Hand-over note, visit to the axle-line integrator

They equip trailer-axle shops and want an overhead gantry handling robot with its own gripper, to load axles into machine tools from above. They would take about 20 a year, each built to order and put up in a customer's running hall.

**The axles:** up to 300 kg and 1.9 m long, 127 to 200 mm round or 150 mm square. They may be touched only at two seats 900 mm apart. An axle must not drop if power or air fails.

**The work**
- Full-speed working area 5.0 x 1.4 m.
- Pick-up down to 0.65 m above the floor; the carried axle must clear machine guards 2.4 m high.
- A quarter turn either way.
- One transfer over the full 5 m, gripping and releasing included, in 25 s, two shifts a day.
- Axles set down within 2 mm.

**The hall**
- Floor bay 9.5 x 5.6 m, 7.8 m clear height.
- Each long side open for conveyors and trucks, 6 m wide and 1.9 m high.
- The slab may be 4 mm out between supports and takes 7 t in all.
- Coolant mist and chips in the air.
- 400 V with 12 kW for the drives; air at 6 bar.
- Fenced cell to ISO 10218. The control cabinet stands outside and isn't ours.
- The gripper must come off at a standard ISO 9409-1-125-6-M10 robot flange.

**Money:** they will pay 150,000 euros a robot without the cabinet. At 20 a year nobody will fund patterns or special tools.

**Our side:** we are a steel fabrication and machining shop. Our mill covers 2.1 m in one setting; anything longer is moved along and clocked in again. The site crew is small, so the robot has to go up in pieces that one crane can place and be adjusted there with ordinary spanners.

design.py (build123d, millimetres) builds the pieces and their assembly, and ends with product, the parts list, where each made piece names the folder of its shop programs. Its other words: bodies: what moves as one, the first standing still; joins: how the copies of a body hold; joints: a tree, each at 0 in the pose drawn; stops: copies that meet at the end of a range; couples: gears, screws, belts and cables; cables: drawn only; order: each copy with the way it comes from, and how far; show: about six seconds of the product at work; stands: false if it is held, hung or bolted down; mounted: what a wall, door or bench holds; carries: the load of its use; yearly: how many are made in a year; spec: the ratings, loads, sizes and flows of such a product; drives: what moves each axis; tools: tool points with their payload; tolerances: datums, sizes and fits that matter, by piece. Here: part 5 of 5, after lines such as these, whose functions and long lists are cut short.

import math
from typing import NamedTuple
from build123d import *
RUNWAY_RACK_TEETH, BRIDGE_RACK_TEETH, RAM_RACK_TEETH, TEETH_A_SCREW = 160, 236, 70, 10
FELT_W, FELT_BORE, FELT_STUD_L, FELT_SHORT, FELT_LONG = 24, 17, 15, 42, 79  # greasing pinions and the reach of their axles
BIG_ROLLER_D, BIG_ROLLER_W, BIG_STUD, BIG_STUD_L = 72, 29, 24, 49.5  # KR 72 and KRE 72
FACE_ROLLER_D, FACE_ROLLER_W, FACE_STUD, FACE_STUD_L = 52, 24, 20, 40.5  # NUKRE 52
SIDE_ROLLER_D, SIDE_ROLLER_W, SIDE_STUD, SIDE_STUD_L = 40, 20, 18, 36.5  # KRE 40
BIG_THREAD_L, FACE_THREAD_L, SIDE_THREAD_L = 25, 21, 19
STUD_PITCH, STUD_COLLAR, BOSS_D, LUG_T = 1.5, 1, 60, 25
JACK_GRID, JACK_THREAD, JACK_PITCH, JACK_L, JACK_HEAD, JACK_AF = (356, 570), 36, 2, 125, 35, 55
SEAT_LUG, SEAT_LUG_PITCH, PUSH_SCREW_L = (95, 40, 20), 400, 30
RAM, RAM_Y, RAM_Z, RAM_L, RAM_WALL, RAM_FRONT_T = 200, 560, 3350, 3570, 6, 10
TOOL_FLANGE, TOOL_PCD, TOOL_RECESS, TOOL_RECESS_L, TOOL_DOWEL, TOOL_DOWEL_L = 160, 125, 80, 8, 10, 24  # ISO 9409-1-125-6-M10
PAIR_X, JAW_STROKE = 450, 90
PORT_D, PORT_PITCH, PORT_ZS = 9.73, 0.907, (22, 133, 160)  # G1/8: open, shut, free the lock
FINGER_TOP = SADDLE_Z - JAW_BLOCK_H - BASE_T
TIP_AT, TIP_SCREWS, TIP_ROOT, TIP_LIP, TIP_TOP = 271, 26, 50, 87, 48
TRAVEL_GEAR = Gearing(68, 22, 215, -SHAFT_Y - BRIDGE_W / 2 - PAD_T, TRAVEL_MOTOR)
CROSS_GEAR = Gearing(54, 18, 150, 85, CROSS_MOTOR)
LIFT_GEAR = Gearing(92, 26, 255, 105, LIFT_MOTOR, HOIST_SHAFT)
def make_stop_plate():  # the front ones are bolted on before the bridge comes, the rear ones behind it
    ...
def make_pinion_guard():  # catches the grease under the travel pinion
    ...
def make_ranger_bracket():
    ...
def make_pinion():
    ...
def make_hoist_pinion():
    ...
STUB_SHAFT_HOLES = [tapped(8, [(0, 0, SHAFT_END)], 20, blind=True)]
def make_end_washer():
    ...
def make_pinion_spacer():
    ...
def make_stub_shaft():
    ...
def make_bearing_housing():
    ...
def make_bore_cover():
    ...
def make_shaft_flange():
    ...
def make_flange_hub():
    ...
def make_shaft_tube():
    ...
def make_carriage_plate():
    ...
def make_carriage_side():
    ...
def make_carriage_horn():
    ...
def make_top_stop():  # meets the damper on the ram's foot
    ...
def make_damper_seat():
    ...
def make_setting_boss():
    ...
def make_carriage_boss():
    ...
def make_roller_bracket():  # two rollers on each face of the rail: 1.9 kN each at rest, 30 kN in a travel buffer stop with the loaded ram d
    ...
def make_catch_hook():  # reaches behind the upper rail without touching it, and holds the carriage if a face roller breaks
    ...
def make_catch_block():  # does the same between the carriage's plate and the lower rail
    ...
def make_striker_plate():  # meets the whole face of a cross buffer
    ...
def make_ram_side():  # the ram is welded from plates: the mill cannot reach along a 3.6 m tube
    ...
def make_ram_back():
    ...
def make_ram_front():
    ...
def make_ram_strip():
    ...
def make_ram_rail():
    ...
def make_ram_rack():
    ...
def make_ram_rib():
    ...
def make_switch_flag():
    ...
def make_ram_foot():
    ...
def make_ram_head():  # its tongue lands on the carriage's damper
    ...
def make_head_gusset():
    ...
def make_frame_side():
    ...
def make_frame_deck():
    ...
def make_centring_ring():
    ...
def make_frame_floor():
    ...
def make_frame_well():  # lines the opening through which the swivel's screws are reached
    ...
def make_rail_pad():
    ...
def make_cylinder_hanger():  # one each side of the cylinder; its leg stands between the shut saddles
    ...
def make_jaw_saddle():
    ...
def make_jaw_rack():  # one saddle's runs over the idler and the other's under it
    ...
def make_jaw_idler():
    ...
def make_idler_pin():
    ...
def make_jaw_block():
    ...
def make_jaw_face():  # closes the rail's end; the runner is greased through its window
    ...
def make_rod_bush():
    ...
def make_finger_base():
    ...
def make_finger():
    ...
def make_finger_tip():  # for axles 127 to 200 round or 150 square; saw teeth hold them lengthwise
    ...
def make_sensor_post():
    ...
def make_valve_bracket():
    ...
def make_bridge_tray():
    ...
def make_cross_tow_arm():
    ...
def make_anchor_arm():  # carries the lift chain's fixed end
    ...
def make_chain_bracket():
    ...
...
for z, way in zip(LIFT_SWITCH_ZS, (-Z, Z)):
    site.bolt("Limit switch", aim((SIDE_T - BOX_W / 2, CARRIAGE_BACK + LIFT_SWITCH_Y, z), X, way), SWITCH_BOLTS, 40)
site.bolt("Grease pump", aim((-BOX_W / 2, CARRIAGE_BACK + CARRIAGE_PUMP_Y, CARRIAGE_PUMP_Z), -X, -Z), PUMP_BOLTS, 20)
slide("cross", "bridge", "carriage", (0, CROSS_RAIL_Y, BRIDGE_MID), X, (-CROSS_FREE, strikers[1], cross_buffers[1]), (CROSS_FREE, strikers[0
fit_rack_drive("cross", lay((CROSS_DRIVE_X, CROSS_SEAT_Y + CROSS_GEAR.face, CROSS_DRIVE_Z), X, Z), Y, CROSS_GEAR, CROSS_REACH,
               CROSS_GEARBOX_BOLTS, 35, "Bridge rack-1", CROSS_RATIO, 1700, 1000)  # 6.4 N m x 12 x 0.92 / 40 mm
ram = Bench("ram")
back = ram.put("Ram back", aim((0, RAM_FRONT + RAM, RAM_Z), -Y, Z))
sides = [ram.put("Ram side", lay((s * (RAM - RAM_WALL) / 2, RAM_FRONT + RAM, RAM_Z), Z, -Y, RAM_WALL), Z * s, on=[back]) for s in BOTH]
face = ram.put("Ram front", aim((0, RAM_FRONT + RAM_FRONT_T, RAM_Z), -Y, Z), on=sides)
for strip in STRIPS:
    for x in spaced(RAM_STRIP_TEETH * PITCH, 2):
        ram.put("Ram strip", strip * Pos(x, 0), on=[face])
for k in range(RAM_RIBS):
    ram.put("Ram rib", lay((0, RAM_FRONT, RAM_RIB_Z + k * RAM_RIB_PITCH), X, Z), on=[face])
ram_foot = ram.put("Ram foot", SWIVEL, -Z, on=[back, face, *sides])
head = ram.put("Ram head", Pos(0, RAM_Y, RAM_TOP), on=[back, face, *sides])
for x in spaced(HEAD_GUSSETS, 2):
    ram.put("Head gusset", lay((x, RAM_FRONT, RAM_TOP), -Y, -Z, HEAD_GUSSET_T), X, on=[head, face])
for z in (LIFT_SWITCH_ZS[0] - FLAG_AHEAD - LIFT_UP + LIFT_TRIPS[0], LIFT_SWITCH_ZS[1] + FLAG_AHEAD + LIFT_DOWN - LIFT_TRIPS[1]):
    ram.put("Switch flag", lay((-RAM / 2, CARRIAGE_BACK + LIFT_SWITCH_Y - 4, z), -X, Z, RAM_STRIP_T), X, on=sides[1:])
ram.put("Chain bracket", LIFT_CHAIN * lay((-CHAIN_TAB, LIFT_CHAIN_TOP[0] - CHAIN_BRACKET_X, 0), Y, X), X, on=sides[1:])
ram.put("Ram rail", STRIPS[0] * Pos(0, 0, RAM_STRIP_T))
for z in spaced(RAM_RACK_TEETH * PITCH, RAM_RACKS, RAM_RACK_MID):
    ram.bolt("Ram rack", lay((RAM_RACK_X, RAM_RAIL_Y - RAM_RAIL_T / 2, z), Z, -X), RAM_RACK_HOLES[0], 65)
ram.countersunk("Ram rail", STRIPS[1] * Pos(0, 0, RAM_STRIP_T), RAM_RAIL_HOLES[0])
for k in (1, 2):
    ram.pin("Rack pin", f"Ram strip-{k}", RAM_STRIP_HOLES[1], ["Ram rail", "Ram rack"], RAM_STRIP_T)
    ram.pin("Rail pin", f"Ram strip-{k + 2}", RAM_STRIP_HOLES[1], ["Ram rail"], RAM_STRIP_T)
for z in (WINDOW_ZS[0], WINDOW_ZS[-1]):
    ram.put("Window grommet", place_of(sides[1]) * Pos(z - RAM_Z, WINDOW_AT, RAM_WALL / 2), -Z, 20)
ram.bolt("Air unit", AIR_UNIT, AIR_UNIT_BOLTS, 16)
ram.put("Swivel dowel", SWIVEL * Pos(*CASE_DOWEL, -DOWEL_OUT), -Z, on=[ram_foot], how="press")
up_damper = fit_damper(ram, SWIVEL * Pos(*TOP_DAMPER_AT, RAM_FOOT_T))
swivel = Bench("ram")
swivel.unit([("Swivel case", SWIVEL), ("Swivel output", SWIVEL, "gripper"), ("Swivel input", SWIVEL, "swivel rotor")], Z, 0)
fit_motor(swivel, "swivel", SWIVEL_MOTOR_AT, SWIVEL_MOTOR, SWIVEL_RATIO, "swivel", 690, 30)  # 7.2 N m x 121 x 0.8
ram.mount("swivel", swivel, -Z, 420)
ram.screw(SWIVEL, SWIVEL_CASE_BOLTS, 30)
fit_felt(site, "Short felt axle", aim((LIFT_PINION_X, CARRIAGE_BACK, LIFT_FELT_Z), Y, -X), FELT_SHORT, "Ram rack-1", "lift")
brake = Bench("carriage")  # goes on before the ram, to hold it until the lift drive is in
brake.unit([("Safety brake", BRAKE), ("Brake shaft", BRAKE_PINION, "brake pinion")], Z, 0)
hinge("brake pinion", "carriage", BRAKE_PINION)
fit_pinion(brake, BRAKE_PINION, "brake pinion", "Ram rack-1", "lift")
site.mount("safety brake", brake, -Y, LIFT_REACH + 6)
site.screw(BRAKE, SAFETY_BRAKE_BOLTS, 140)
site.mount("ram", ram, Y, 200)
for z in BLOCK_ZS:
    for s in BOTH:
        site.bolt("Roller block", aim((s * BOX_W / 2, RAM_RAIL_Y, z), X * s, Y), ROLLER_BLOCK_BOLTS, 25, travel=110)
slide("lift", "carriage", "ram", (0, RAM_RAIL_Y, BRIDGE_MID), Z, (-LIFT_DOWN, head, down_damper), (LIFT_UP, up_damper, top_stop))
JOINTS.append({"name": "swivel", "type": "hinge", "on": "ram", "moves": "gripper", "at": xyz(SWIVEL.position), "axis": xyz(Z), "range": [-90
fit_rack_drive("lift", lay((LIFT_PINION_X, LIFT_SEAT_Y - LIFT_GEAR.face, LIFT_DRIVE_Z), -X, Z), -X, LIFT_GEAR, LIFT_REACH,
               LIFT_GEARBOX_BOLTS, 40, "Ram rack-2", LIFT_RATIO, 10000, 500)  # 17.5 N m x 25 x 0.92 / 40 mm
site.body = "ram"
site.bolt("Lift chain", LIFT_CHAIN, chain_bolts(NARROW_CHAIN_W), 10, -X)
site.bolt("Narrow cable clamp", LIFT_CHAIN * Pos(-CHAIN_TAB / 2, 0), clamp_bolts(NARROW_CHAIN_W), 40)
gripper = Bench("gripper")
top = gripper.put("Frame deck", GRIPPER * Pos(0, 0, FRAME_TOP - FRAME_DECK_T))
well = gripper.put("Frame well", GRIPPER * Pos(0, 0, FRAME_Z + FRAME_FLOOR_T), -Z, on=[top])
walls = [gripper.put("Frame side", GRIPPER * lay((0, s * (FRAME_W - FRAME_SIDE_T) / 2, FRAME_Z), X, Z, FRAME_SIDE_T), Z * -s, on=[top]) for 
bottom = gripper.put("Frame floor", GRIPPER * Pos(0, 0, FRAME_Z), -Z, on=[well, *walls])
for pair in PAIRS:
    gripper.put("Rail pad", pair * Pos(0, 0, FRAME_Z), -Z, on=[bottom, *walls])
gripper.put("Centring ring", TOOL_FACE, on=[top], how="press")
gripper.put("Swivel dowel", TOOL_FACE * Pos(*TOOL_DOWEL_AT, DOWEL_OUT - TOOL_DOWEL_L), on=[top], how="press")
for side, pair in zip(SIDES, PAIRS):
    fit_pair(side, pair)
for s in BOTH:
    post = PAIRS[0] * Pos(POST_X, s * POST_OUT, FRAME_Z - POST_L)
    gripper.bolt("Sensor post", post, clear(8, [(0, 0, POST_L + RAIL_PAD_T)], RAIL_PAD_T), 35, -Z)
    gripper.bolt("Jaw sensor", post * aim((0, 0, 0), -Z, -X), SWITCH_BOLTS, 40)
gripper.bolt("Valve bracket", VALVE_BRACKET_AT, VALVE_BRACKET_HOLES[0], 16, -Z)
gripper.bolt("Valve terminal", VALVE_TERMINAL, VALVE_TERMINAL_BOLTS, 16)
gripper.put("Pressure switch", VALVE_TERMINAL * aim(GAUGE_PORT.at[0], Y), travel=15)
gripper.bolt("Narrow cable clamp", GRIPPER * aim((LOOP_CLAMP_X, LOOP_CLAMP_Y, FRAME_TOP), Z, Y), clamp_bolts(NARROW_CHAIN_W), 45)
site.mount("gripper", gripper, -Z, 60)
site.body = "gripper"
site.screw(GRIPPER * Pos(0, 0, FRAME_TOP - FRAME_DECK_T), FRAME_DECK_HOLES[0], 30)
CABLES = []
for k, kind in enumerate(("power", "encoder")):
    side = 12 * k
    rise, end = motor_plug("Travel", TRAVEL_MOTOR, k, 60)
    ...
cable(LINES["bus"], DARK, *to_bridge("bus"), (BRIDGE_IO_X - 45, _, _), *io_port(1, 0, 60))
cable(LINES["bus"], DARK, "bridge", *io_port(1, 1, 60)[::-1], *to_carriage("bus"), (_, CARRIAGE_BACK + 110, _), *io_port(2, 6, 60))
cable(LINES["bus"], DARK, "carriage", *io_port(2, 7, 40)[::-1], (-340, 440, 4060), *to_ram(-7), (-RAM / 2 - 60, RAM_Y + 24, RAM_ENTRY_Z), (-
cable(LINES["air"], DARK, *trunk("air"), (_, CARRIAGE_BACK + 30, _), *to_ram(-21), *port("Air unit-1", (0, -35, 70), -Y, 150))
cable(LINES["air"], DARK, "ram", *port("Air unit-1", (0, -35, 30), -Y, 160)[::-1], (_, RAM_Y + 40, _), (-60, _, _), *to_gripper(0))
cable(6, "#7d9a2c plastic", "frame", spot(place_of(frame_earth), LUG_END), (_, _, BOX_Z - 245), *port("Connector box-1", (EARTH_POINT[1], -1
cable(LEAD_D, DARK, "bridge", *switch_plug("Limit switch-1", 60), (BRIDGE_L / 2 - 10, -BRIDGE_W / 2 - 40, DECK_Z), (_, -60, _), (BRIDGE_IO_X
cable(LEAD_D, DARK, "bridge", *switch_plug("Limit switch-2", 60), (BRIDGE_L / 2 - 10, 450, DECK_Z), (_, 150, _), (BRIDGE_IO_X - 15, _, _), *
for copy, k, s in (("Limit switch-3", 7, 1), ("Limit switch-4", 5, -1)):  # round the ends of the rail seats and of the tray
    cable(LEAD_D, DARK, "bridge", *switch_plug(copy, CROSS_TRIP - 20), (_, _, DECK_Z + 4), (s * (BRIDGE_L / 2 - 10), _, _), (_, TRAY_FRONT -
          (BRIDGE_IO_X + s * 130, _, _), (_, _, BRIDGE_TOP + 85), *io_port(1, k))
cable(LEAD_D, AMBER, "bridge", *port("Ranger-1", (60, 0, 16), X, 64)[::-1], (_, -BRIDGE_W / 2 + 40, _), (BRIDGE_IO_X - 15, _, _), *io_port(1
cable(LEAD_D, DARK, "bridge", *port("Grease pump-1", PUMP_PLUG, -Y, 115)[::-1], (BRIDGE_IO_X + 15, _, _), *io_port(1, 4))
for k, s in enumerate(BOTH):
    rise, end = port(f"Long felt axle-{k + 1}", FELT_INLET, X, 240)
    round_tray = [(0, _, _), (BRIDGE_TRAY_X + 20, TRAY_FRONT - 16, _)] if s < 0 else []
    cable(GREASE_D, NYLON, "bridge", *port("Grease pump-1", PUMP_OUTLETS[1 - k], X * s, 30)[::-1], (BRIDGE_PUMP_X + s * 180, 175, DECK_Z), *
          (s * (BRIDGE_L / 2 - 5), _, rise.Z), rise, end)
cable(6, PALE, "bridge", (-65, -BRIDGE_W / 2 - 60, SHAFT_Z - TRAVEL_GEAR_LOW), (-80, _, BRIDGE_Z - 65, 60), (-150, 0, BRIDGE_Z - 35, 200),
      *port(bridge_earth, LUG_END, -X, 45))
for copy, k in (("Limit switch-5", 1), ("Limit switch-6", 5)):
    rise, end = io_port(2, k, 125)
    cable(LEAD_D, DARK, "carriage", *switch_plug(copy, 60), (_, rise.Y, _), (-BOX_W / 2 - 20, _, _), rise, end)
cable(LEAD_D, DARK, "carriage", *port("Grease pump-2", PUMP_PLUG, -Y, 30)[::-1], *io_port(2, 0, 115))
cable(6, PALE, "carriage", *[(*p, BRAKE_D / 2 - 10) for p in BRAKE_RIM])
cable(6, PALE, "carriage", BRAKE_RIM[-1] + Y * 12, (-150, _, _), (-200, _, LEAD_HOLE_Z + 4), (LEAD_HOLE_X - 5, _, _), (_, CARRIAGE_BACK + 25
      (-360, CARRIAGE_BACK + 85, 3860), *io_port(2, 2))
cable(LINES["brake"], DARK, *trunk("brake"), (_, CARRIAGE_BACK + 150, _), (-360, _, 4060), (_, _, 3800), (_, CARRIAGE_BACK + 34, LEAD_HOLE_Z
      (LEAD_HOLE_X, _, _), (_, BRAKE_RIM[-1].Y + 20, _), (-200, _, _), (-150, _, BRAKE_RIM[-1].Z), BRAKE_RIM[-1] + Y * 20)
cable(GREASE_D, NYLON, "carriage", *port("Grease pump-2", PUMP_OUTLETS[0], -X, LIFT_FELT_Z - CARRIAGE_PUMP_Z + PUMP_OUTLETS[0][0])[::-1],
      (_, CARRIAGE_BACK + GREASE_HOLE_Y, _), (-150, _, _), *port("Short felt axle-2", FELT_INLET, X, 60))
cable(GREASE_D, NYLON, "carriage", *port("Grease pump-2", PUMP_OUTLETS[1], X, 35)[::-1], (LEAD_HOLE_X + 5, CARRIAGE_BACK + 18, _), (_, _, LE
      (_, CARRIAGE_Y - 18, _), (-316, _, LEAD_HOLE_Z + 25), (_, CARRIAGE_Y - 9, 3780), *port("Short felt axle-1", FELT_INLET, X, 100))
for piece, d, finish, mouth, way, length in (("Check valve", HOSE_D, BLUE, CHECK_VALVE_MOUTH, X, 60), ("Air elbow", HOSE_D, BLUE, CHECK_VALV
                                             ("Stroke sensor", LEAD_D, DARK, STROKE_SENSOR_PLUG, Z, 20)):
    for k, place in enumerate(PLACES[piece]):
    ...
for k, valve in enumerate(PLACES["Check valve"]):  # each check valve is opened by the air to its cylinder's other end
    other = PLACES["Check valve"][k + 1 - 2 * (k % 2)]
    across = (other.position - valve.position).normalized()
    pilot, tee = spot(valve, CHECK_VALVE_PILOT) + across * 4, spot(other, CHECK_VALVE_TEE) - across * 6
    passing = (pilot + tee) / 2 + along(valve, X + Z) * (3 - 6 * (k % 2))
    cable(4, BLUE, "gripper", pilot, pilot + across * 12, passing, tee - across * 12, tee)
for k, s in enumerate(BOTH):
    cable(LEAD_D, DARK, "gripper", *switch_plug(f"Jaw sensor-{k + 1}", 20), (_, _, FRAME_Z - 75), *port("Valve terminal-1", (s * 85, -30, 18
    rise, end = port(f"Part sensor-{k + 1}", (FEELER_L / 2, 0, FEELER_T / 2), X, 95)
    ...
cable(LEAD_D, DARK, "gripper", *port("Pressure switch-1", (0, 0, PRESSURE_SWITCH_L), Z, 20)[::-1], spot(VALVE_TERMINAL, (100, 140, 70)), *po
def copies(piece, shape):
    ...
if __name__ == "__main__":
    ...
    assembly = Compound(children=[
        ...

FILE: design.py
        *copies("Bore cover", make_bore_cover()),  # Bore cover
        *copies("Pinion guard", make_pinion_guard()),  # Pinion guard
        *copies("Dowel", make_dowel()),  # Dowel
        *copies("Stub shaft", make_stub_shaft()),  # Stub shaft
        *copies("Bearing inner", make_bearing_inner()),  # Bearing inner
        *copies("Bearing outer", make_bearing_outer()),  # Bearing outer
        *copies("Bearing housing", make_bearing_housing()),  # Bearing housing
        *copies("Circlip", make_circlip()),  # Circlip
        *copies("Pinion spacer", make_pinion_spacer()),  # Pinion spacer
        *copies("Key", make_key()),  # Key
        *copies("Pinion", make_pinion()),  # Pinion
        *copies("End washer", make_end_washer()),  # End washer
        *copies("End screw", make_end_screw()),  # End screw
        *copies("Travel gearbox", make_travel_gearbox()),  # Travel gearbox
        *copies("Travel output", make_travel_output()),  # Travel output
        *copies("Travel input", make_travel_input()),  # Travel input
        *copies("Travel stator", make_travel_stator()),  # Travel stator
        *copies("Travel rotor", make_travel_rotor()),  # Travel rotor
        *copies("Flex coupling", make_flex_coupling()),  # Flex coupling
        *copies("Clamp coupling", make_clamp_coupling()),  # Clamp coupling
        *copies("Flange hub", make_flange_hub()),  # Flange hub
        *copies("Shaft tube", make_shaft_tube()),  # Shaft tube
        *copies("Shaft flange", make_shaft_flange()),  # Shaft flange
        *copies("Bridge tray", make_bridge_tray()),  # Bridge tray
        *copies("Cross chain", make_cross_chain()),  # Cross chain
        *copies("Grease pump", make_grease_pump()),  # Grease pump
        *copies("IO box", make_io_box()),  # IO box
        *copies("Ranger bracket", make_ranger_bracket()),  # Ranger bracket
        *copies("Ranger", make_ranger()),  # Ranger
        *copies("Stop plate", make_stop_plate()),  # Stop plate
        *copies("Switch flag", make_switch_flag()),  # Switch flag
        *copies("Carriage plate", make_carriage_plate()),  # Carriage plate
        *copies("Carriage side", make_carriage_side()),  # Carriage side
        *copies("Carriage horn", make_carriage_horn()),  # Carriage horn
        *copies("Carriage boss", make_carriage_boss()),  # Carriage boss
        *copies("Setting boss", make_setting_boss()),  # Setting boss
        *copies("Top stop", make_top_stop()),  # Top stop
        *copies("Damper seat", make_damper_seat()),  # Damper seat
        *copies("Cross tow arm", make_cross_tow_arm()),  # Cross tow arm
        *copies("Anchor arm", make_anchor_arm()),  # Anchor arm
        *copies("Track roller stud", make_track_roller_stud()),  # Track roller stud
        *copies("Track roller", make_track_roller()),  # Track roller
        *copies("Lift buffer", make_lift_buffer()),  # Lift buffer
        *copies("Damper flange", make_damper_flange()),  # Damper flange
        *copies("Catch block", make_catch_block()),  # Catch block
        *copies("Lead grommet", make_lead_grommet()),  # Lead grommet
        *copies("Striker plate", make_striker_plate()),  # Striker plate
        *copies("Short felt axle", make_short_felt_axle()),  # Short felt axle
        *copies("Roller bracket", make_roller_bracket()),  # Roller bracket
        *copies("Face roller stud", make_face_roller_stud()),  # Face roller stud
        *copies("Face roller", make_face_roller()),  # Face roller
        *copies("Face nut", make_face_nut()),  # Face nut
        *copies("Catch hook", make_catch_hook()),  # Catch hook
        *copies("Cross gearbox", make_cross_gearbox()),  # Cross gearbox
        *copies("Cross output", make_cross_output()),  # Cross output
        *copies("Cross input", make_cross_input()),  # Cross input
        *copies("Cross stator", make_cross_stator()),  # Cross stator
        *copies("Cross rotor", make_cross_rotor()),  # Cross rotor
        *copies("Ram back", make_ram_back()),  # Ram back
        *copies("Ram side", make_ram_side()),  # Ram side
        *copies("Ram front", make_ram_front()),  # Ram front
        *copies("Ram strip", make_ram_strip()),  # Ram strip
        *copies("Ram rib", make_ram_rib()),  # Ram rib
        *copies("Ram foot", make_ram_foot()),  # Ram foot
        *copies("Ram head", make_ram_head()),  # Ram head
        *copies("Head gusset", make_head_gusset()),  # Head gusset
        *copies("Chain bracket", make_chain_bracket()),  # Chain bracket
        *copies("Ram rail", make_ram_rail()),  # Ram rail
        *copies("Ram rack", make_ram_rack()),  # Ram rack
        *copies("Ram rail screw", make_ram_rail_screw()),  # Ram rail screw
        *copies("Rail pin", make_rail_pin()),  # Rail pin
        *copies("Window grommet", make_window_grommet()),  # Window grommet
        *copies("Air unit", make_air_unit()),  # Air unit
        *copies("Swivel dowel", make_swivel_dowel()),  # Swivel dowel
        *copies("Swivel case", make_swivel_case()),  # Swivel case
        *copies("Swivel output", make_swivel_output()),  # Swivel output
        *copies("Swivel input", make_swivel_input()),  # Swivel input
        *copies("Swivel stator", make_swivel_stator()),  # Swivel stator
        *copies("Swivel rotor", make_swivel_rotor()),  # Swivel rotor
        *copies("Roller block", make_roller_block()),  # Roller block
        *copies("Lift gearbox", make_lift_gearbox()),  # Lift gearbox
        *copies("Lift output", make_lift_output()),  # Lift output
        *copies("Lift input", make_lift_input()),  # Lift input
        *copies("Hoist pinion", make_hoist_pinion()),  # Hoist pinion
        *copies("Lift stator", make_lift_stator()),  # Lift stator
        *copies("Lift rotor", make_lift_rotor()),  # Lift rotor
        *copies("Safety brake", make_safety_brake()),  # Safety brake
        *copies("Brake shaft", make_brake_shaft()),  # Brake shaft
        *copies("Lift chain", make_lift_chain()),  # Lift chain
        *copies("Narrow cable clamp", make_narrow_cable_clamp()),  # Narrow cable clamp
        *copies("Frame deck", make_frame_deck()),  # Frame deck
        *copies("Frame well", make_frame_well()),  # Frame well
        *copies("Frame side", make_frame_side()),  # Frame side
        *copies("Frame floor", make_frame_floor()),  # Frame floor
        *copies("Rail pad", make_rail_pad()),  # Rail pad
        *copies("Centring ring", make_centring_ring()),  # Centring ring
        *copies("Jaw rail", make_jaw_rail()),  # Jaw rail
        *copies("Cylinder hanger", make_cylinder_hanger()),  # Cylinder hanger
        *copies("Jaw idler", make_jaw_idler()),  # Jaw idler
        *copies("Idler bush", make_idler_bush()),  # Idler bush
        *copies("Idler pin", make_idler_pin()),  # Idler pin
        *copies("Cylinder", make_cylinder()),  # Cylinder
        *copies("Piston rod", make_piston_rod()),  # Piston rod
        *copies("Check valve", make_check_valve()),  # Check valve
        *copies("Air elbow", make_air_elbow()),  # Air elbow
        *copies("Stroke sensor", make_stroke_sensor()),  # Stroke sensor
        *copies("Jaw runner", make_jaw_runner()),  # Jaw runner
        *copies("Jaw saddle", make_jaw_saddle()),  # Jaw saddle
        *copies("Jaw rack", make_jaw_rack()),  # Jaw rack
        *copies("Jaw block", make_jaw_block()),  # Jaw block
        *copies("Finger", make_finger()),  # Finger
        *copies("Finger base", make_finger_base()),  # Finger base
        *copies("Finger tip", make_finger_tip()),  # Finger tip
        *copies("Rod bush", make_rod_bush()),  # Rod bush
        *copies("Jaw face", make_jaw_face()),  # Jaw face
        *copies("Part sensor", make_part_sensor()),  # Part sensor
        *copies("Cable tie", make_cable_tie()),  # Cable tie
        *copies("Sensor post", make_sensor_post()),  # Sensor post
        *copies("Jaw sensor", make_jaw_sensor()),  # Jaw sensor
        *copies("Valve bracket", make_valve_bracket()),  # Valve bracket
        *copies("Valve terminal", make_valve_terminal()),  # Valve terminal
        *copies("Pressure switch", make_pressure_switch()),  # Pressure switch
        *copies("Screw M5x25", make_screw(5, 25)),  # Screw M5x25
        *copies("Screw M6x8", make_screw(6, 8)),  # Screw M6x8
        *copies("Screw M6x10", make_screw(6, 10)),  # Screw M6x10
        *copies("Screw M6x12", make_screw(6, 12)),  # Screw M6x12
        *copies("Screw M6x14", make_screw(6, 14)),  # Screw M6x14
        *copies("Screw M6x16", make_screw(6, 16)),  # Screw M6x16
        *copies("Screw M6x20", make_screw(6, 20)),  # Screw M6x20
        *copies("Screw M6x40", make_screw(6, 40)),  # Screw M6x40
        *copies("Screw M6x45", make_screw(6, 45)),  # Screw M6x45
        *copies("Screw M8x20", make_screw(8, 20)),  # Screw M8x20
        *copies("Screw M8x25", make_screw(8, 25)),  # Screw M8x25
        *copies("Screw M8x30", make_screw(8, 30)),  # Screw M8x30
        *copies("Screw M8x35", make_screw(8, 35)),  # Screw M8x35
        *copies("Screw M10x20", make_screw(10, 20)),  # Screw M10x20
        *copies("Screw M10x25", make_screw(10, 25)),  # Screw M10x25
        *copies("Screw M10x30", make_screw(10, 30)),  # Screw M10x30
        *copies("Screw M10x35", make_screw(10, 35)),  # Screw M10x35
        *copies("Screw M10x60", make_screw(10, 60)),  # Screw M10x60
        *copies("Screw M10x65", make_screw(10, 65)),  # Screw M10x65
        *copies("Screw M10x80", make_screw(10, 80)),  # Screw M10x80
        *copies("Screw M10x130", make_screw(10, 130)),  # Screw M10x130
        *copies("Screw M12x30", make_screw(12, 30)),  # Screw M12x30
        *copies("Screw M12x35", make_screw(12, 35)),  # Screw M12x35
        *copies("Screw M12x40", make_screw(12, 40)),  # Screw M12x40
        *copies("Screw M12x45", make_screw(12, 45)),  # Screw M12x45
        *copies("Screw M12x50", make_screw(12, 50)),  # Screw M12x50
        *copies("Screw M12x60", make_screw(12, 60)),  # Screw M12x60
        *copies("Screw M12x110", make_screw(12, 110)),  # Screw M12x110
        *copies("Screw M12x140", make_screw(12, 140)),  # Screw M12x140
        *copies("Screw M12x160", make_screw(12, 160)),  # Screw M12x160
        *copies("Screw M16x40", make_screw(16, 40)),  # Screw M16x40
        *copies("Screw M16x60", make_screw(16, 60)),  # Screw M16x60
        *copies("Screw M16x160", make_screw(16, 160)),  # Screw M16x160
    ])


def threads(sets):
    return [{"male": False, "d": h.d, "pitch": h.pitch, "from": xyz(p), "to": xyz(Vector(p) + h.way * h.depth)} for h in sets if h.pitch for p in h.at]


def stud(d, pitch, start, end):
    return [{"male": True, "d": d, "pitch": pitch, "from": [0, 0, start], "to": [0, 0, end]}]


def made(material, finish, *names):
    """Pieces of one material and finish; the holes that a piece has drilled stand in <PIECE>_HOLES."""
    folders = {name: name.lower().replace(" ", "_") for name in names}
    return {name: {"folder": folder, "material": material, "finish": finish, "threads": threads(globals().get(folder.upper() + "_HOLES", []))}
            for name, folder in folders.items()}


def bought(what, material, finish, grams, *holes, **more):
    return {"bought": what, "material": material, "finish": finish, "grams": grams, "threads": threads(holes), **more}


S235, S355, C45 = "mild steel S235", "structural steel S355", "steel C45"
CREAM, ORANGE, GREY, BLACK, BLACKENED, BRIGHT = "#e6e4d8 paint", "#e8601c paint", "#8b949c paint", "#24232b paint", "blackened steel", "bright steel"
TRACK_ROLLER = "cam follower needle bearing KR 72, stud M24 x 1.5, 28 kN"
SETTING_ROLLER = "cam follower needle bearing KRE 72, eccentric stud M24 x 1.5, 28 kN"
FACE_ROLLER = "cam follower roller bearing NUKRE 52, eccentric stud M20 x 1.5, 29 kN, 37.5 kN static"
SIDE_ROLLER = "cam follower needle bearing KRE 40, eccentric stud M18 x 1.5, 11 kN"
BEARING = "ball bearing 6209-2RS, 45 x 85 x 19"
BUFFER = "cellular polyurethane buffer 80 x 80 on a steel plate"
DAMPER = "hydraulic shock absorber M64 x 2 with square flange, stroke 50, 1700 J, self-compensating for 5 to 21 t effective mass"
TRAVEL_SERVO = "AC servo motor 400 V 3 kW, 3000 rpm, 9.55 N m, with 24 V holding brake and absolute encoder"
CROSS_SERVO = "AC servo motor 400 V 2 kW, 3000 rpm, 6.4 N m, with 24 V holding brake and absolute encoder"
LIFT_SERVO = "AC servo motor 400 V 5.5 kW, 3000 rpm, 17.5 N m, with 24 V holding brake of 35 N m and absolute encoder"
SWIVEL_SERVO = "AC servo motor 400 V 1.5 kW, 2000 rpm, 7.2 N m, with 24 V holding brake and absolute encoder"
TRAVEL_REDUCER = "helical-bevel servo gearbox 12:1, two output shafts, clamp-hub input, 300 N m"
CROSS_REDUCER = "bevel planetary servo gearbox 12:1, flanged, clamp-hub input, 200 N m"
LIFT_REDUCER = "bevel planetary servo gearbox 25:1, flanged, splined shaft, clamp-hub input, 900 N m"
SWIVEL_REDUCER = "cycloidal reducer 121:1 with angular-contact output bearings, clamp-hub input, 1000 N m, 9 kN"
SAFETY_BRAKE = "spring-applied safety brake 1000 N m, 24 V 160 W, with splined pinion shaft in its own bearings"
JAW_GUIDE = "profile rail and carriage 45, low, 500 long, 77 kN"
GREASER = "felt greasing pinion, module 4, 20 teeth, on its hollow axle"

AIR_CYLINDER = "double-acting air cylinder, bore 80, stroke 90, rear flange, spring-applied rod lock 2500 N"
GROUND_RACK = "straight rack, module 4, 40 x 40, induction hardened and ground, {} teeth"
BIG_STUD_THREAD = stud(BIG_STUD, STUD_PITCH, BIG_THREAD_L - BIG_STUD_L, -BIG_STUD_L)

PIECES = {
    **made(S235, CREAM, "Column foot", "Column", "Column cap", "Column gusset", "Brace pad", "Brace flange", "Brace", "Runway seat", "Seat lug",
           "Runway beam", "Beam end", "Runway strip", "Box plate", "Tray cleat", "Bridge floor", "Bridge deck", "Bridge front", "Bridge back",
           "Bridge rib", "Bridge flange", "Gearbox pad", "Rail seat", "Cross stop", "Travel tow arm", "End plate", "Guide lug", "Stop gusset", "Loom strap",
           "Ram back", "Ram side", "Ram front", "Ram strip", "Ram rib", "Ram foot", "Ram head", "Head gusset", "Switch flag", "Chain bracket"),
    **made(S355, CREAM, "End boss", "Stop plate", "Buffer seat"),
    **made(S235, ORANGE, "Shaft tube", "Pinion guard", "Carriage plate", "Carriage side", "Carriage horn", "Cross tow arm", "Anchor arm",
           "Frame deck", "Frame well", "Frame side", "Frame floor", "Rail pad", "Damper seat", "Catch block", "Striker plate"),
    **made(S355, ORANGE, "Shaft flange", "Carriage boss", "Setting boss", "Top stop", "Catch hook", "Finger"),
    **made(S355, BLACKENED, "Cylinder hanger"),
    **made(C45, ORANGE, "Finger base"),
    **made(S235, GREY, "Runway tray", "Bridge tray", "Ranger bracket", "Valve bracket"),
    **made(C45, BLACKENED, "Jack screw", "Bearing housing", "Flange hub", "End washer", "Pinion spacer",
           "Roller bracket", "Guide bar", "Jaw saddle", "Jaw block", "Centring ring"),
    **made(C45, "#45444a oiled steel", "Runway rail", "Bridge rail", "Ram rail"),
    **made(S235, BLACKENED, "Bore cover", "Jaw face"),
    **made("alloy steel 42CrMo4", BLACKENED, "Jaw rack", "Jaw idler", "Idler pin"),
    **made(C45, "zinc steel", "Rod bush"),
    **made("alloy steel 42CrMo4", BRIGHT, "Stub shaft", "Finger tip"),
    **made("case-hardening steel 16MnCr5", BRIGHT, "Pinion", "Hoist pinion"),
    **made("aluminium 6061-T6", "aluminium", "Sensor post"),
    # Screws are class 12.9; they and the track rollers' studs are set with medium threadlocker.
    **{name: {"bought": "ISO4762 " + name.split()[1]} for name in PLACES if name.startswith("Screw")},
    "End screw": {"bought": "ISO10642 M8x25"},
    "Bridge rail screw": {"bought": "ISO10642 M10x45"},
    "Ram rail screw": {"bought": "ISO10642 M10x35"},
    "Earth lug": bought("earth lug: crimp ring terminal M6, 10 mm2", "copper", "nickel", 6),
    "Lock washer": bought("serrated lock washer M6 to DIN 6798 A", "spring steel", "zinc steel", 0.3),
    "Dowel": {"bought": "ISO2338 12x50"},
    "Swivel dowel": {"bought": f"ISO2338 {TOOL_DOWEL}x{TOOL_DOWEL_L}"},
    "Push screw": {"bought": f"ISO4026 M12x{PUSH_SCREW_L}"},
    "Jack washer": bought("thick washer DIN 6340, 17 x 45 x 6", "steel", BLACKENED, 64),
    "Brace washer": bought("thick washer DIN 6340, 13 x 35 x 5", "steel", BLACKENED, 32),
    "Jack nut": bought("thin hexagon nut DIN 439 M36 x 2", "steel", BLACKENED, 230, JACK_NUT_THREAD),
    "Face nut": bought("thin hexagon nut ISO 8675 M20 x 1.5", "steel", BLACKENED, 37, FACE_NUT_THREAD),
    "Idler bush": bought("wrapped composite bush 18 x 20 x 20", "mild steel strip with sintered bronze and PTFE lining", "tin-plated steel", 9),
    "Hole plug": bought("push-in plug for a 54 bore", "LDPE", "#e6e4d8 plastic", 5, flexible=True),
    "Cable tie": bought("cable tie 4.8 x 250, nylon, 220 N", "PA6", "white plastic", 1.5, flexible=True),
    "Runway rack": bought(GROUND_RACK.format(RUNWAY_RACK_TEETH), C45, BRIGHT, 21800),
    "Bridge rack": bought(GROUND_RACK.format(BRIDGE_RACK_TEETH), C45, BRIGHT, 32200),
    "Ram rack": bought(GROUND_RACK.format(RAM_RACK_TEETH), C45, BRIGHT, 9500),
    "Key": bought("round-ended parallel key 12 x 8 x 50, DIN 6885", C45, BRIGHT, 36),
    "Stud nut": bought("thin hexagon nut ISO 8675 M18 x 1.5", "steel", BLACKENED, 28, STUD_NUT_THREAD),
    "Big nut": bought("hexagon nut ISO 8673 M24 x 1.5", "steel", BLACKENED, 110, BIG_NUT_THREAD),
    "Rack pin": bought("heavy spring pin 10 x 80 to ISO 8752", "spring steel", BLACKENED, 30),
    "Rail pin": bought("heavy spring pin 10 x 40 to ISO 8752", "spring steel", BLACKENED, 15),
    "Circlip": bought("bore circlip DIN 472 85 x 3", "spring steel", BLACKENED, 25, flexible=True),
    "Bearing inner": bought(BEARING, "bearing steel", BRIGHT, 180),
    "Bearing outer": bought(BEARING, "bearing steel", BRIGHT, 240),
    "Track roller stud": bought(TRACK_ROLLER, "bearing steel", BLACKENED, 480, threads=BIG_STUD_THREAD),
    "Setting roller stud": bought(SETTING_ROLLER, "bearing steel", BLACKENED, 510, threads=BIG_STUD_THREAD),
    "Setting roller": bought(SETTING_ROLLER, "bearing steel", BLACKENED, 560),
    "Track roller": bought(TRACK_ROLLER, "bearing steel", BLACKENED, 560),
    "Side roller stud": bought(SIDE_ROLLER, "bearing steel", BLACKENED, 130, threads=stud(SIDE_STUD, STUD_PITCH, SIDE_THREAD_L - SIDE_STUD_L, -SIDE_STUD_L)),
    "Side roller": bought(SIDE_ROLLER, "bearing steel", BLACKENED, 120),
    "Face roller stud": bought(FACE_ROLLER, "bearing steel", BLACKENED, 230, threads=stud(FACE_STUD, STUD_PITCH, FACE_THREAD_L - FACE_STUD_L, -FACE_STUD_L)),
    "Face roller": bought(FACE_ROLLER, "bearing steel", BLACKENED, 240),
    "Roller block": bought("linear guide roller block for flat rail 20, three needle bearing rollers, 18 kN", "steel", BLACKENED, 5200),
    "Buffer plate": bought(BUFFER, "steel", BLACKENED, 610),
    "Buffer": bought(BUFFER, "polyurethane foam", "#c8282d plastic", 220),
    "Lift buffer": bought(DAMPER, "steel", BLACKENED, 2900),
    "Damper flange": bought(DAMPER, "steel", BLACKENED, 440),
    "Travel stator": bought(TRAVEL_SERVO, "aluminium", BLACK, 14500),
    "Travel rotor": bought(TRAVEL_SERVO, "steel", BRIGHT, 6500),
    "Cross stator": bought(CROSS_SERVO, "aluminium", BLACK, 9000),
    "Cross rotor": bought(CROSS_SERVO, "steel", BRIGHT, 3500),
    "Lift stator": bought(LIFT_SERVO, "aluminium", BLACK, 22000),
    "Lift rotor": bought(LIFT_SERVO, "steel", BRIGHT, 10000),
    "Swivel stator": bought(SWIVEL_SERVO, "aluminium", BLACK, 7500),
    "Swivel rotor": bought(SWIVEL_SERVO, "steel", BRIGHT, 2800),
    "Travel gearbox": bought(TRAVEL_REDUCER, "aluminium", BLACK, 19000, motor_seat(TRAVEL_GEAR)),
    "Travel output": bought(TRAVEL_REDUCER, "steel", BRIGHT, 5600),
    "Travel input": bought(TRAVEL_REDUCER, "steel", BRIGHT, 1600),
    "Cross gearbox": bought(CROSS_REDUCER, "aluminium", BLACK, 10000, motor_seat(CROSS_GEAR)),
    "Cross output": bought(CROSS_REDUCER, "steel", BRIGHT, 3400, *STUB_SHAFT_HOLES),
    "Cross input": bought(CROSS_REDUCER, "steel", BRIGHT, 850),
    "Lift gearbox": bought(LIFT_REDUCER, "aluminium", BLACK, 36000, motor_seat(LIFT_GEAR)),
    "Lift output": bought(LIFT_REDUCER, "steel", BRIGHT, 8000, *STUB_SHAFT_HOLES),
    "Lift input": bought(LIFT_REDUCER, "steel", BRIGHT, 2500),
    "Swivel case": bought(SWIVEL_REDUCER, "cast iron", BLACK, 10000, SWIVEL_MOTOR_SEAT),
    "Swivel output": bought(SWIVEL_REDUCER, "steel", BLACKENED, 8500, SWIVEL_OUTPUT_THREADS),
    "Swivel input": bought(SWIVEL_REDUCER, "steel", BRIGHT, 600),
    "Safety brake": bought(SAFETY_BRAKE, "steel", BLACK, 58000),
    "Brake shaft": bought(SAFETY_BRAKE, "steel", BLACKENED, 6700, *STUB_SHAFT_HOLES),
    "Flex coupling": bought("curved-tooth coupling 600 N m, keyed hub 40, flange 104", "steel", BLACKENED, 5500, FLEX_COUPLING_THREADS),
    "Clamp coupling": bought("double disc coupling 250 N m, clamp hubs 35", "steel", "stainless steel", 1500),
    "Jaw rail": bought(JAW_GUIDE, "bearing steel", "ground steel", 5200),
    "Jaw runner": bought(JAW_GUIDE, "bearing steel", "ground steel", 2100, JAW_RUNNER_THREADS),
    "Cylinder": bought(AIR_CYLINDER, "aluminium", "black anodised aluminium", 3300, CYLINDER_PORTS, CYLINDER_THREADS),
    "Piston rod": bought(AIR_CYLINDER, "stainless steel", "stainless steel", 650, ROD_THREAD),
    "Check valve": bought("pilot check valve with throttle, G1/8, push-in tee 6 and 4, pilot 4", "brass", "nickel", 40, threads=stud(PORT_D, PORT_PITCH, 0, -6)),
    "Air elbow": bought("push-in elbow fitting G1/8 for hose 6", "brass", "nickel", 25, threads=stud(PORT_D, PORT_PITCH, 0, -6)),
    "Pressure switch": bought("pressure switch 24 V, G1/8, set to 5 bar, M12 plug", "stainless steel", "stainless steel", 70, threads=stud(PORT_D, PORT_PITCH, 0, -6)),
    "Stroke sensor": bought("magnetic position sensor 24 V for air cylinders, range 96, M8 plug", "PA6-GF30", "black plastic", 35),
    "Valve terminal": bought("valve terminal 24 V, two bistable 5/2 and two normally closed 3/2 solenoid valves, eight sensor inputs", "aluminium", "dark grey paint", 1500, GAUGE_PORT),
    "Air unit": bought("air filter regulator G1/4 with gauge", "aluminium", "dark grey paint", 700),
    "Felt pinion": bought(GREASER, "felt", "grey felt", 45),
    "Short felt axle": bought(GREASER, "steel", "zinc steel", 120, threads=stud(10, 1.5, 0, -FELT_STUD_L)),
    "Long felt axle": bought(GREASER, "steel", "zinc steel", 270, threads=stud(10, 1.5, 0, -FELT_STUD_L)),
    "Grease pump": bought("grease dispenser 24 V 5 W, 125 cm3, two outlets, M12 plug", "PA6-GF30", "black plastic", 700),
    "Window grommet": bought("grommet strip for 6 mm plate, 700 long", "rubber EPDM", "black rubber", 42),
    "Lead grommet": bought("sleeve grommet for a 25 hole, 30 long", "rubber EPDM", "black rubber", 5),
    "Wide cable clamp": bought("rubber-lined strain relief cable clamp, 124 wide", "PA6-GF30", "black plastic", 130),
    "Narrow cable clamp": bought("rubber-lined strain relief cable clamp, 94 wide", "PA6-GF30", "black plastic", 110),
    "Travel chain": bought("energy chain 140 x 64, R 150, with end brackets and strain relief combs", "PA6-GF30", "black plastic", 9000),
    "Cross chain": bought("energy chain 110 x 40, R 110, with end brackets and strain relief combs", "PA6-GF30", "black plastic", 2900),
    "Lift chain": bought("energy chain 110 x 40, R 100, with end brackets and strain relief combs", "PA6-GF30", "black plastic", 4300),
    "Limit switch": bought("photoelectric proximity sensor 24 V, 40 x 40, background suppression adjustable to 500 mm, M12 plug", "PBT", "#2c3446 plastic", 160),
    "Jaw sensor": bought("inductive proximity sensor 24 V, 40 x 40, M12 plug", "aluminium", "aluminium", 220),
    "Part sensor": bought("light barrier sensor 24 V, 170 x 28", "aluminium", "dark grey paint", 150),
    "Ranger": bought("laser distance sensor 24 V, 10 m, M12 plug", "zinc", BLACK, 300),
    "IO box": bought("fieldbus input and output box 24 V, eight M12 ports, IP67", "PBT", "black plastic", 400),
    "Connector box": bought("connector box with three keyed sockets, earth stud and two-channel emergency stop", "steel", GREY, 5500),
}
PIECES["Jack screw"]["threads"] = stud(JACK_THREAD, JACK_PITCH, JACK_HEAD + 6, JACK_L)

FINGERS = [joint["name"] for joint in JOINTS if joint["name"].endswith("front finger")]
AXES = ["travel", "cross", "lift", "swivel", *FINGERS]
PAYLOAD_KG = 300

product = {
    "name": "Overhead gantry handling robot",
    "yearly": 20,  # built to order
    "pieces": PIECES,
    "bodies": BODIES,
    "joins": JOINS,
    "joints": sorted(JOINTS, key=lambda joint: joint["name"] not in AXES),
    "stops": STOPS,
    "couples": COUPLES,
    "drives": DRIVES,
    "tools": [{"on": "Frame deck-1", "at": [0, RAM_Y, FINGER_TOP - TIP_AT], "payload_kg": PAYLOAD_KG}],
    "carries": [{"on": [f"Finger tip-{k + 1}" for k in range(len(PLACES["Finger tip"]))], "newtons": round(9.81 * PAYLOAD_KG)}],
    # Supplies, from the cabinet to the connector box: 400 V servo outputs (380 V mains, 15 kVA, 25 A breaker); 24 V DC fused
    # at 16 A for the brakes; 24 V DC fused at 4 A for fieldbus, sensors, pumps and valves; air, 6 bar.
    # Travel motor: drive 1, 7 A (14 A peak); cross motor: drive 2, 5 A (10 A); lift motor: drive 3, 13 A (26 A); swivel motor:
    # drive 4, 4 A (8 A). Each has a power cable (4 x 1.5; lift 4 x 2.5) with two brake cores, switched by its drive, and an
    # encoder cable. The drives limit current and winding heat.
    # The safety brake (7 A) has a cable of its own, 2 x 2.5, from a contactor of the safety relay.
    # The fieldbus cable carries the 4 A rail to the bridge's IO box (travel and cross limits, distance sensor, grease pump), on to
    # the carriage's IO box (lift limits, grease pump, brake monitor) and to the valve terminal (valves, pressure switch, stroke, jaw
    # and part sensors). The lift may rise only with 5 bar and with both stroke sensors at the axle's width. Past a travel or cross
    # limit switch, or the lift's lower one, the safety controller allows 0.25 m/s.
    # The stop button's two channels go to the cabinet's safety relay, which takes the torque off all drives and drops the
    # brake rail. The bistable valves and the check valves keep the fingers shut; the rod locks get air only while the fingers move.
    "cables": CABLES,
    "order": site.steps,
    "tolerances": {"together": [["Bridge flange", "End plate"]]},  # the dowel holes are reamed through both, once they are bolted up
    "show": [{"move": {"lift": -1200}, "seconds": 1.2},
             {"move": dict.fromkeys(FINGERS, JAW_STROKE), "seconds": 0.6},
             {"move": {"lift": -200}, "seconds": 1},
             {"move": {"travel": -2000, "cross": 800, "swivel": 90}, "seconds": 2},
             {"move": {"lift": -1000}, "seconds": 0.8},
             {"move": dict.fromkeys(FINGERS, 0), "seconds": 0.6},
             {"move": {"travel": 0, "cross": 0, "lift": 0, "swivel": 0}, "seconds": 1.8}],
    "stands": False,  # anchored to the floor, inside a fenced cell
    "mounted": [f"Column foot-{k + 1}" for k in range(len(PLACES["Column foot"]))],
    "spec": {"grams": 5500000, "volts": 400, "watts": 12000},
}
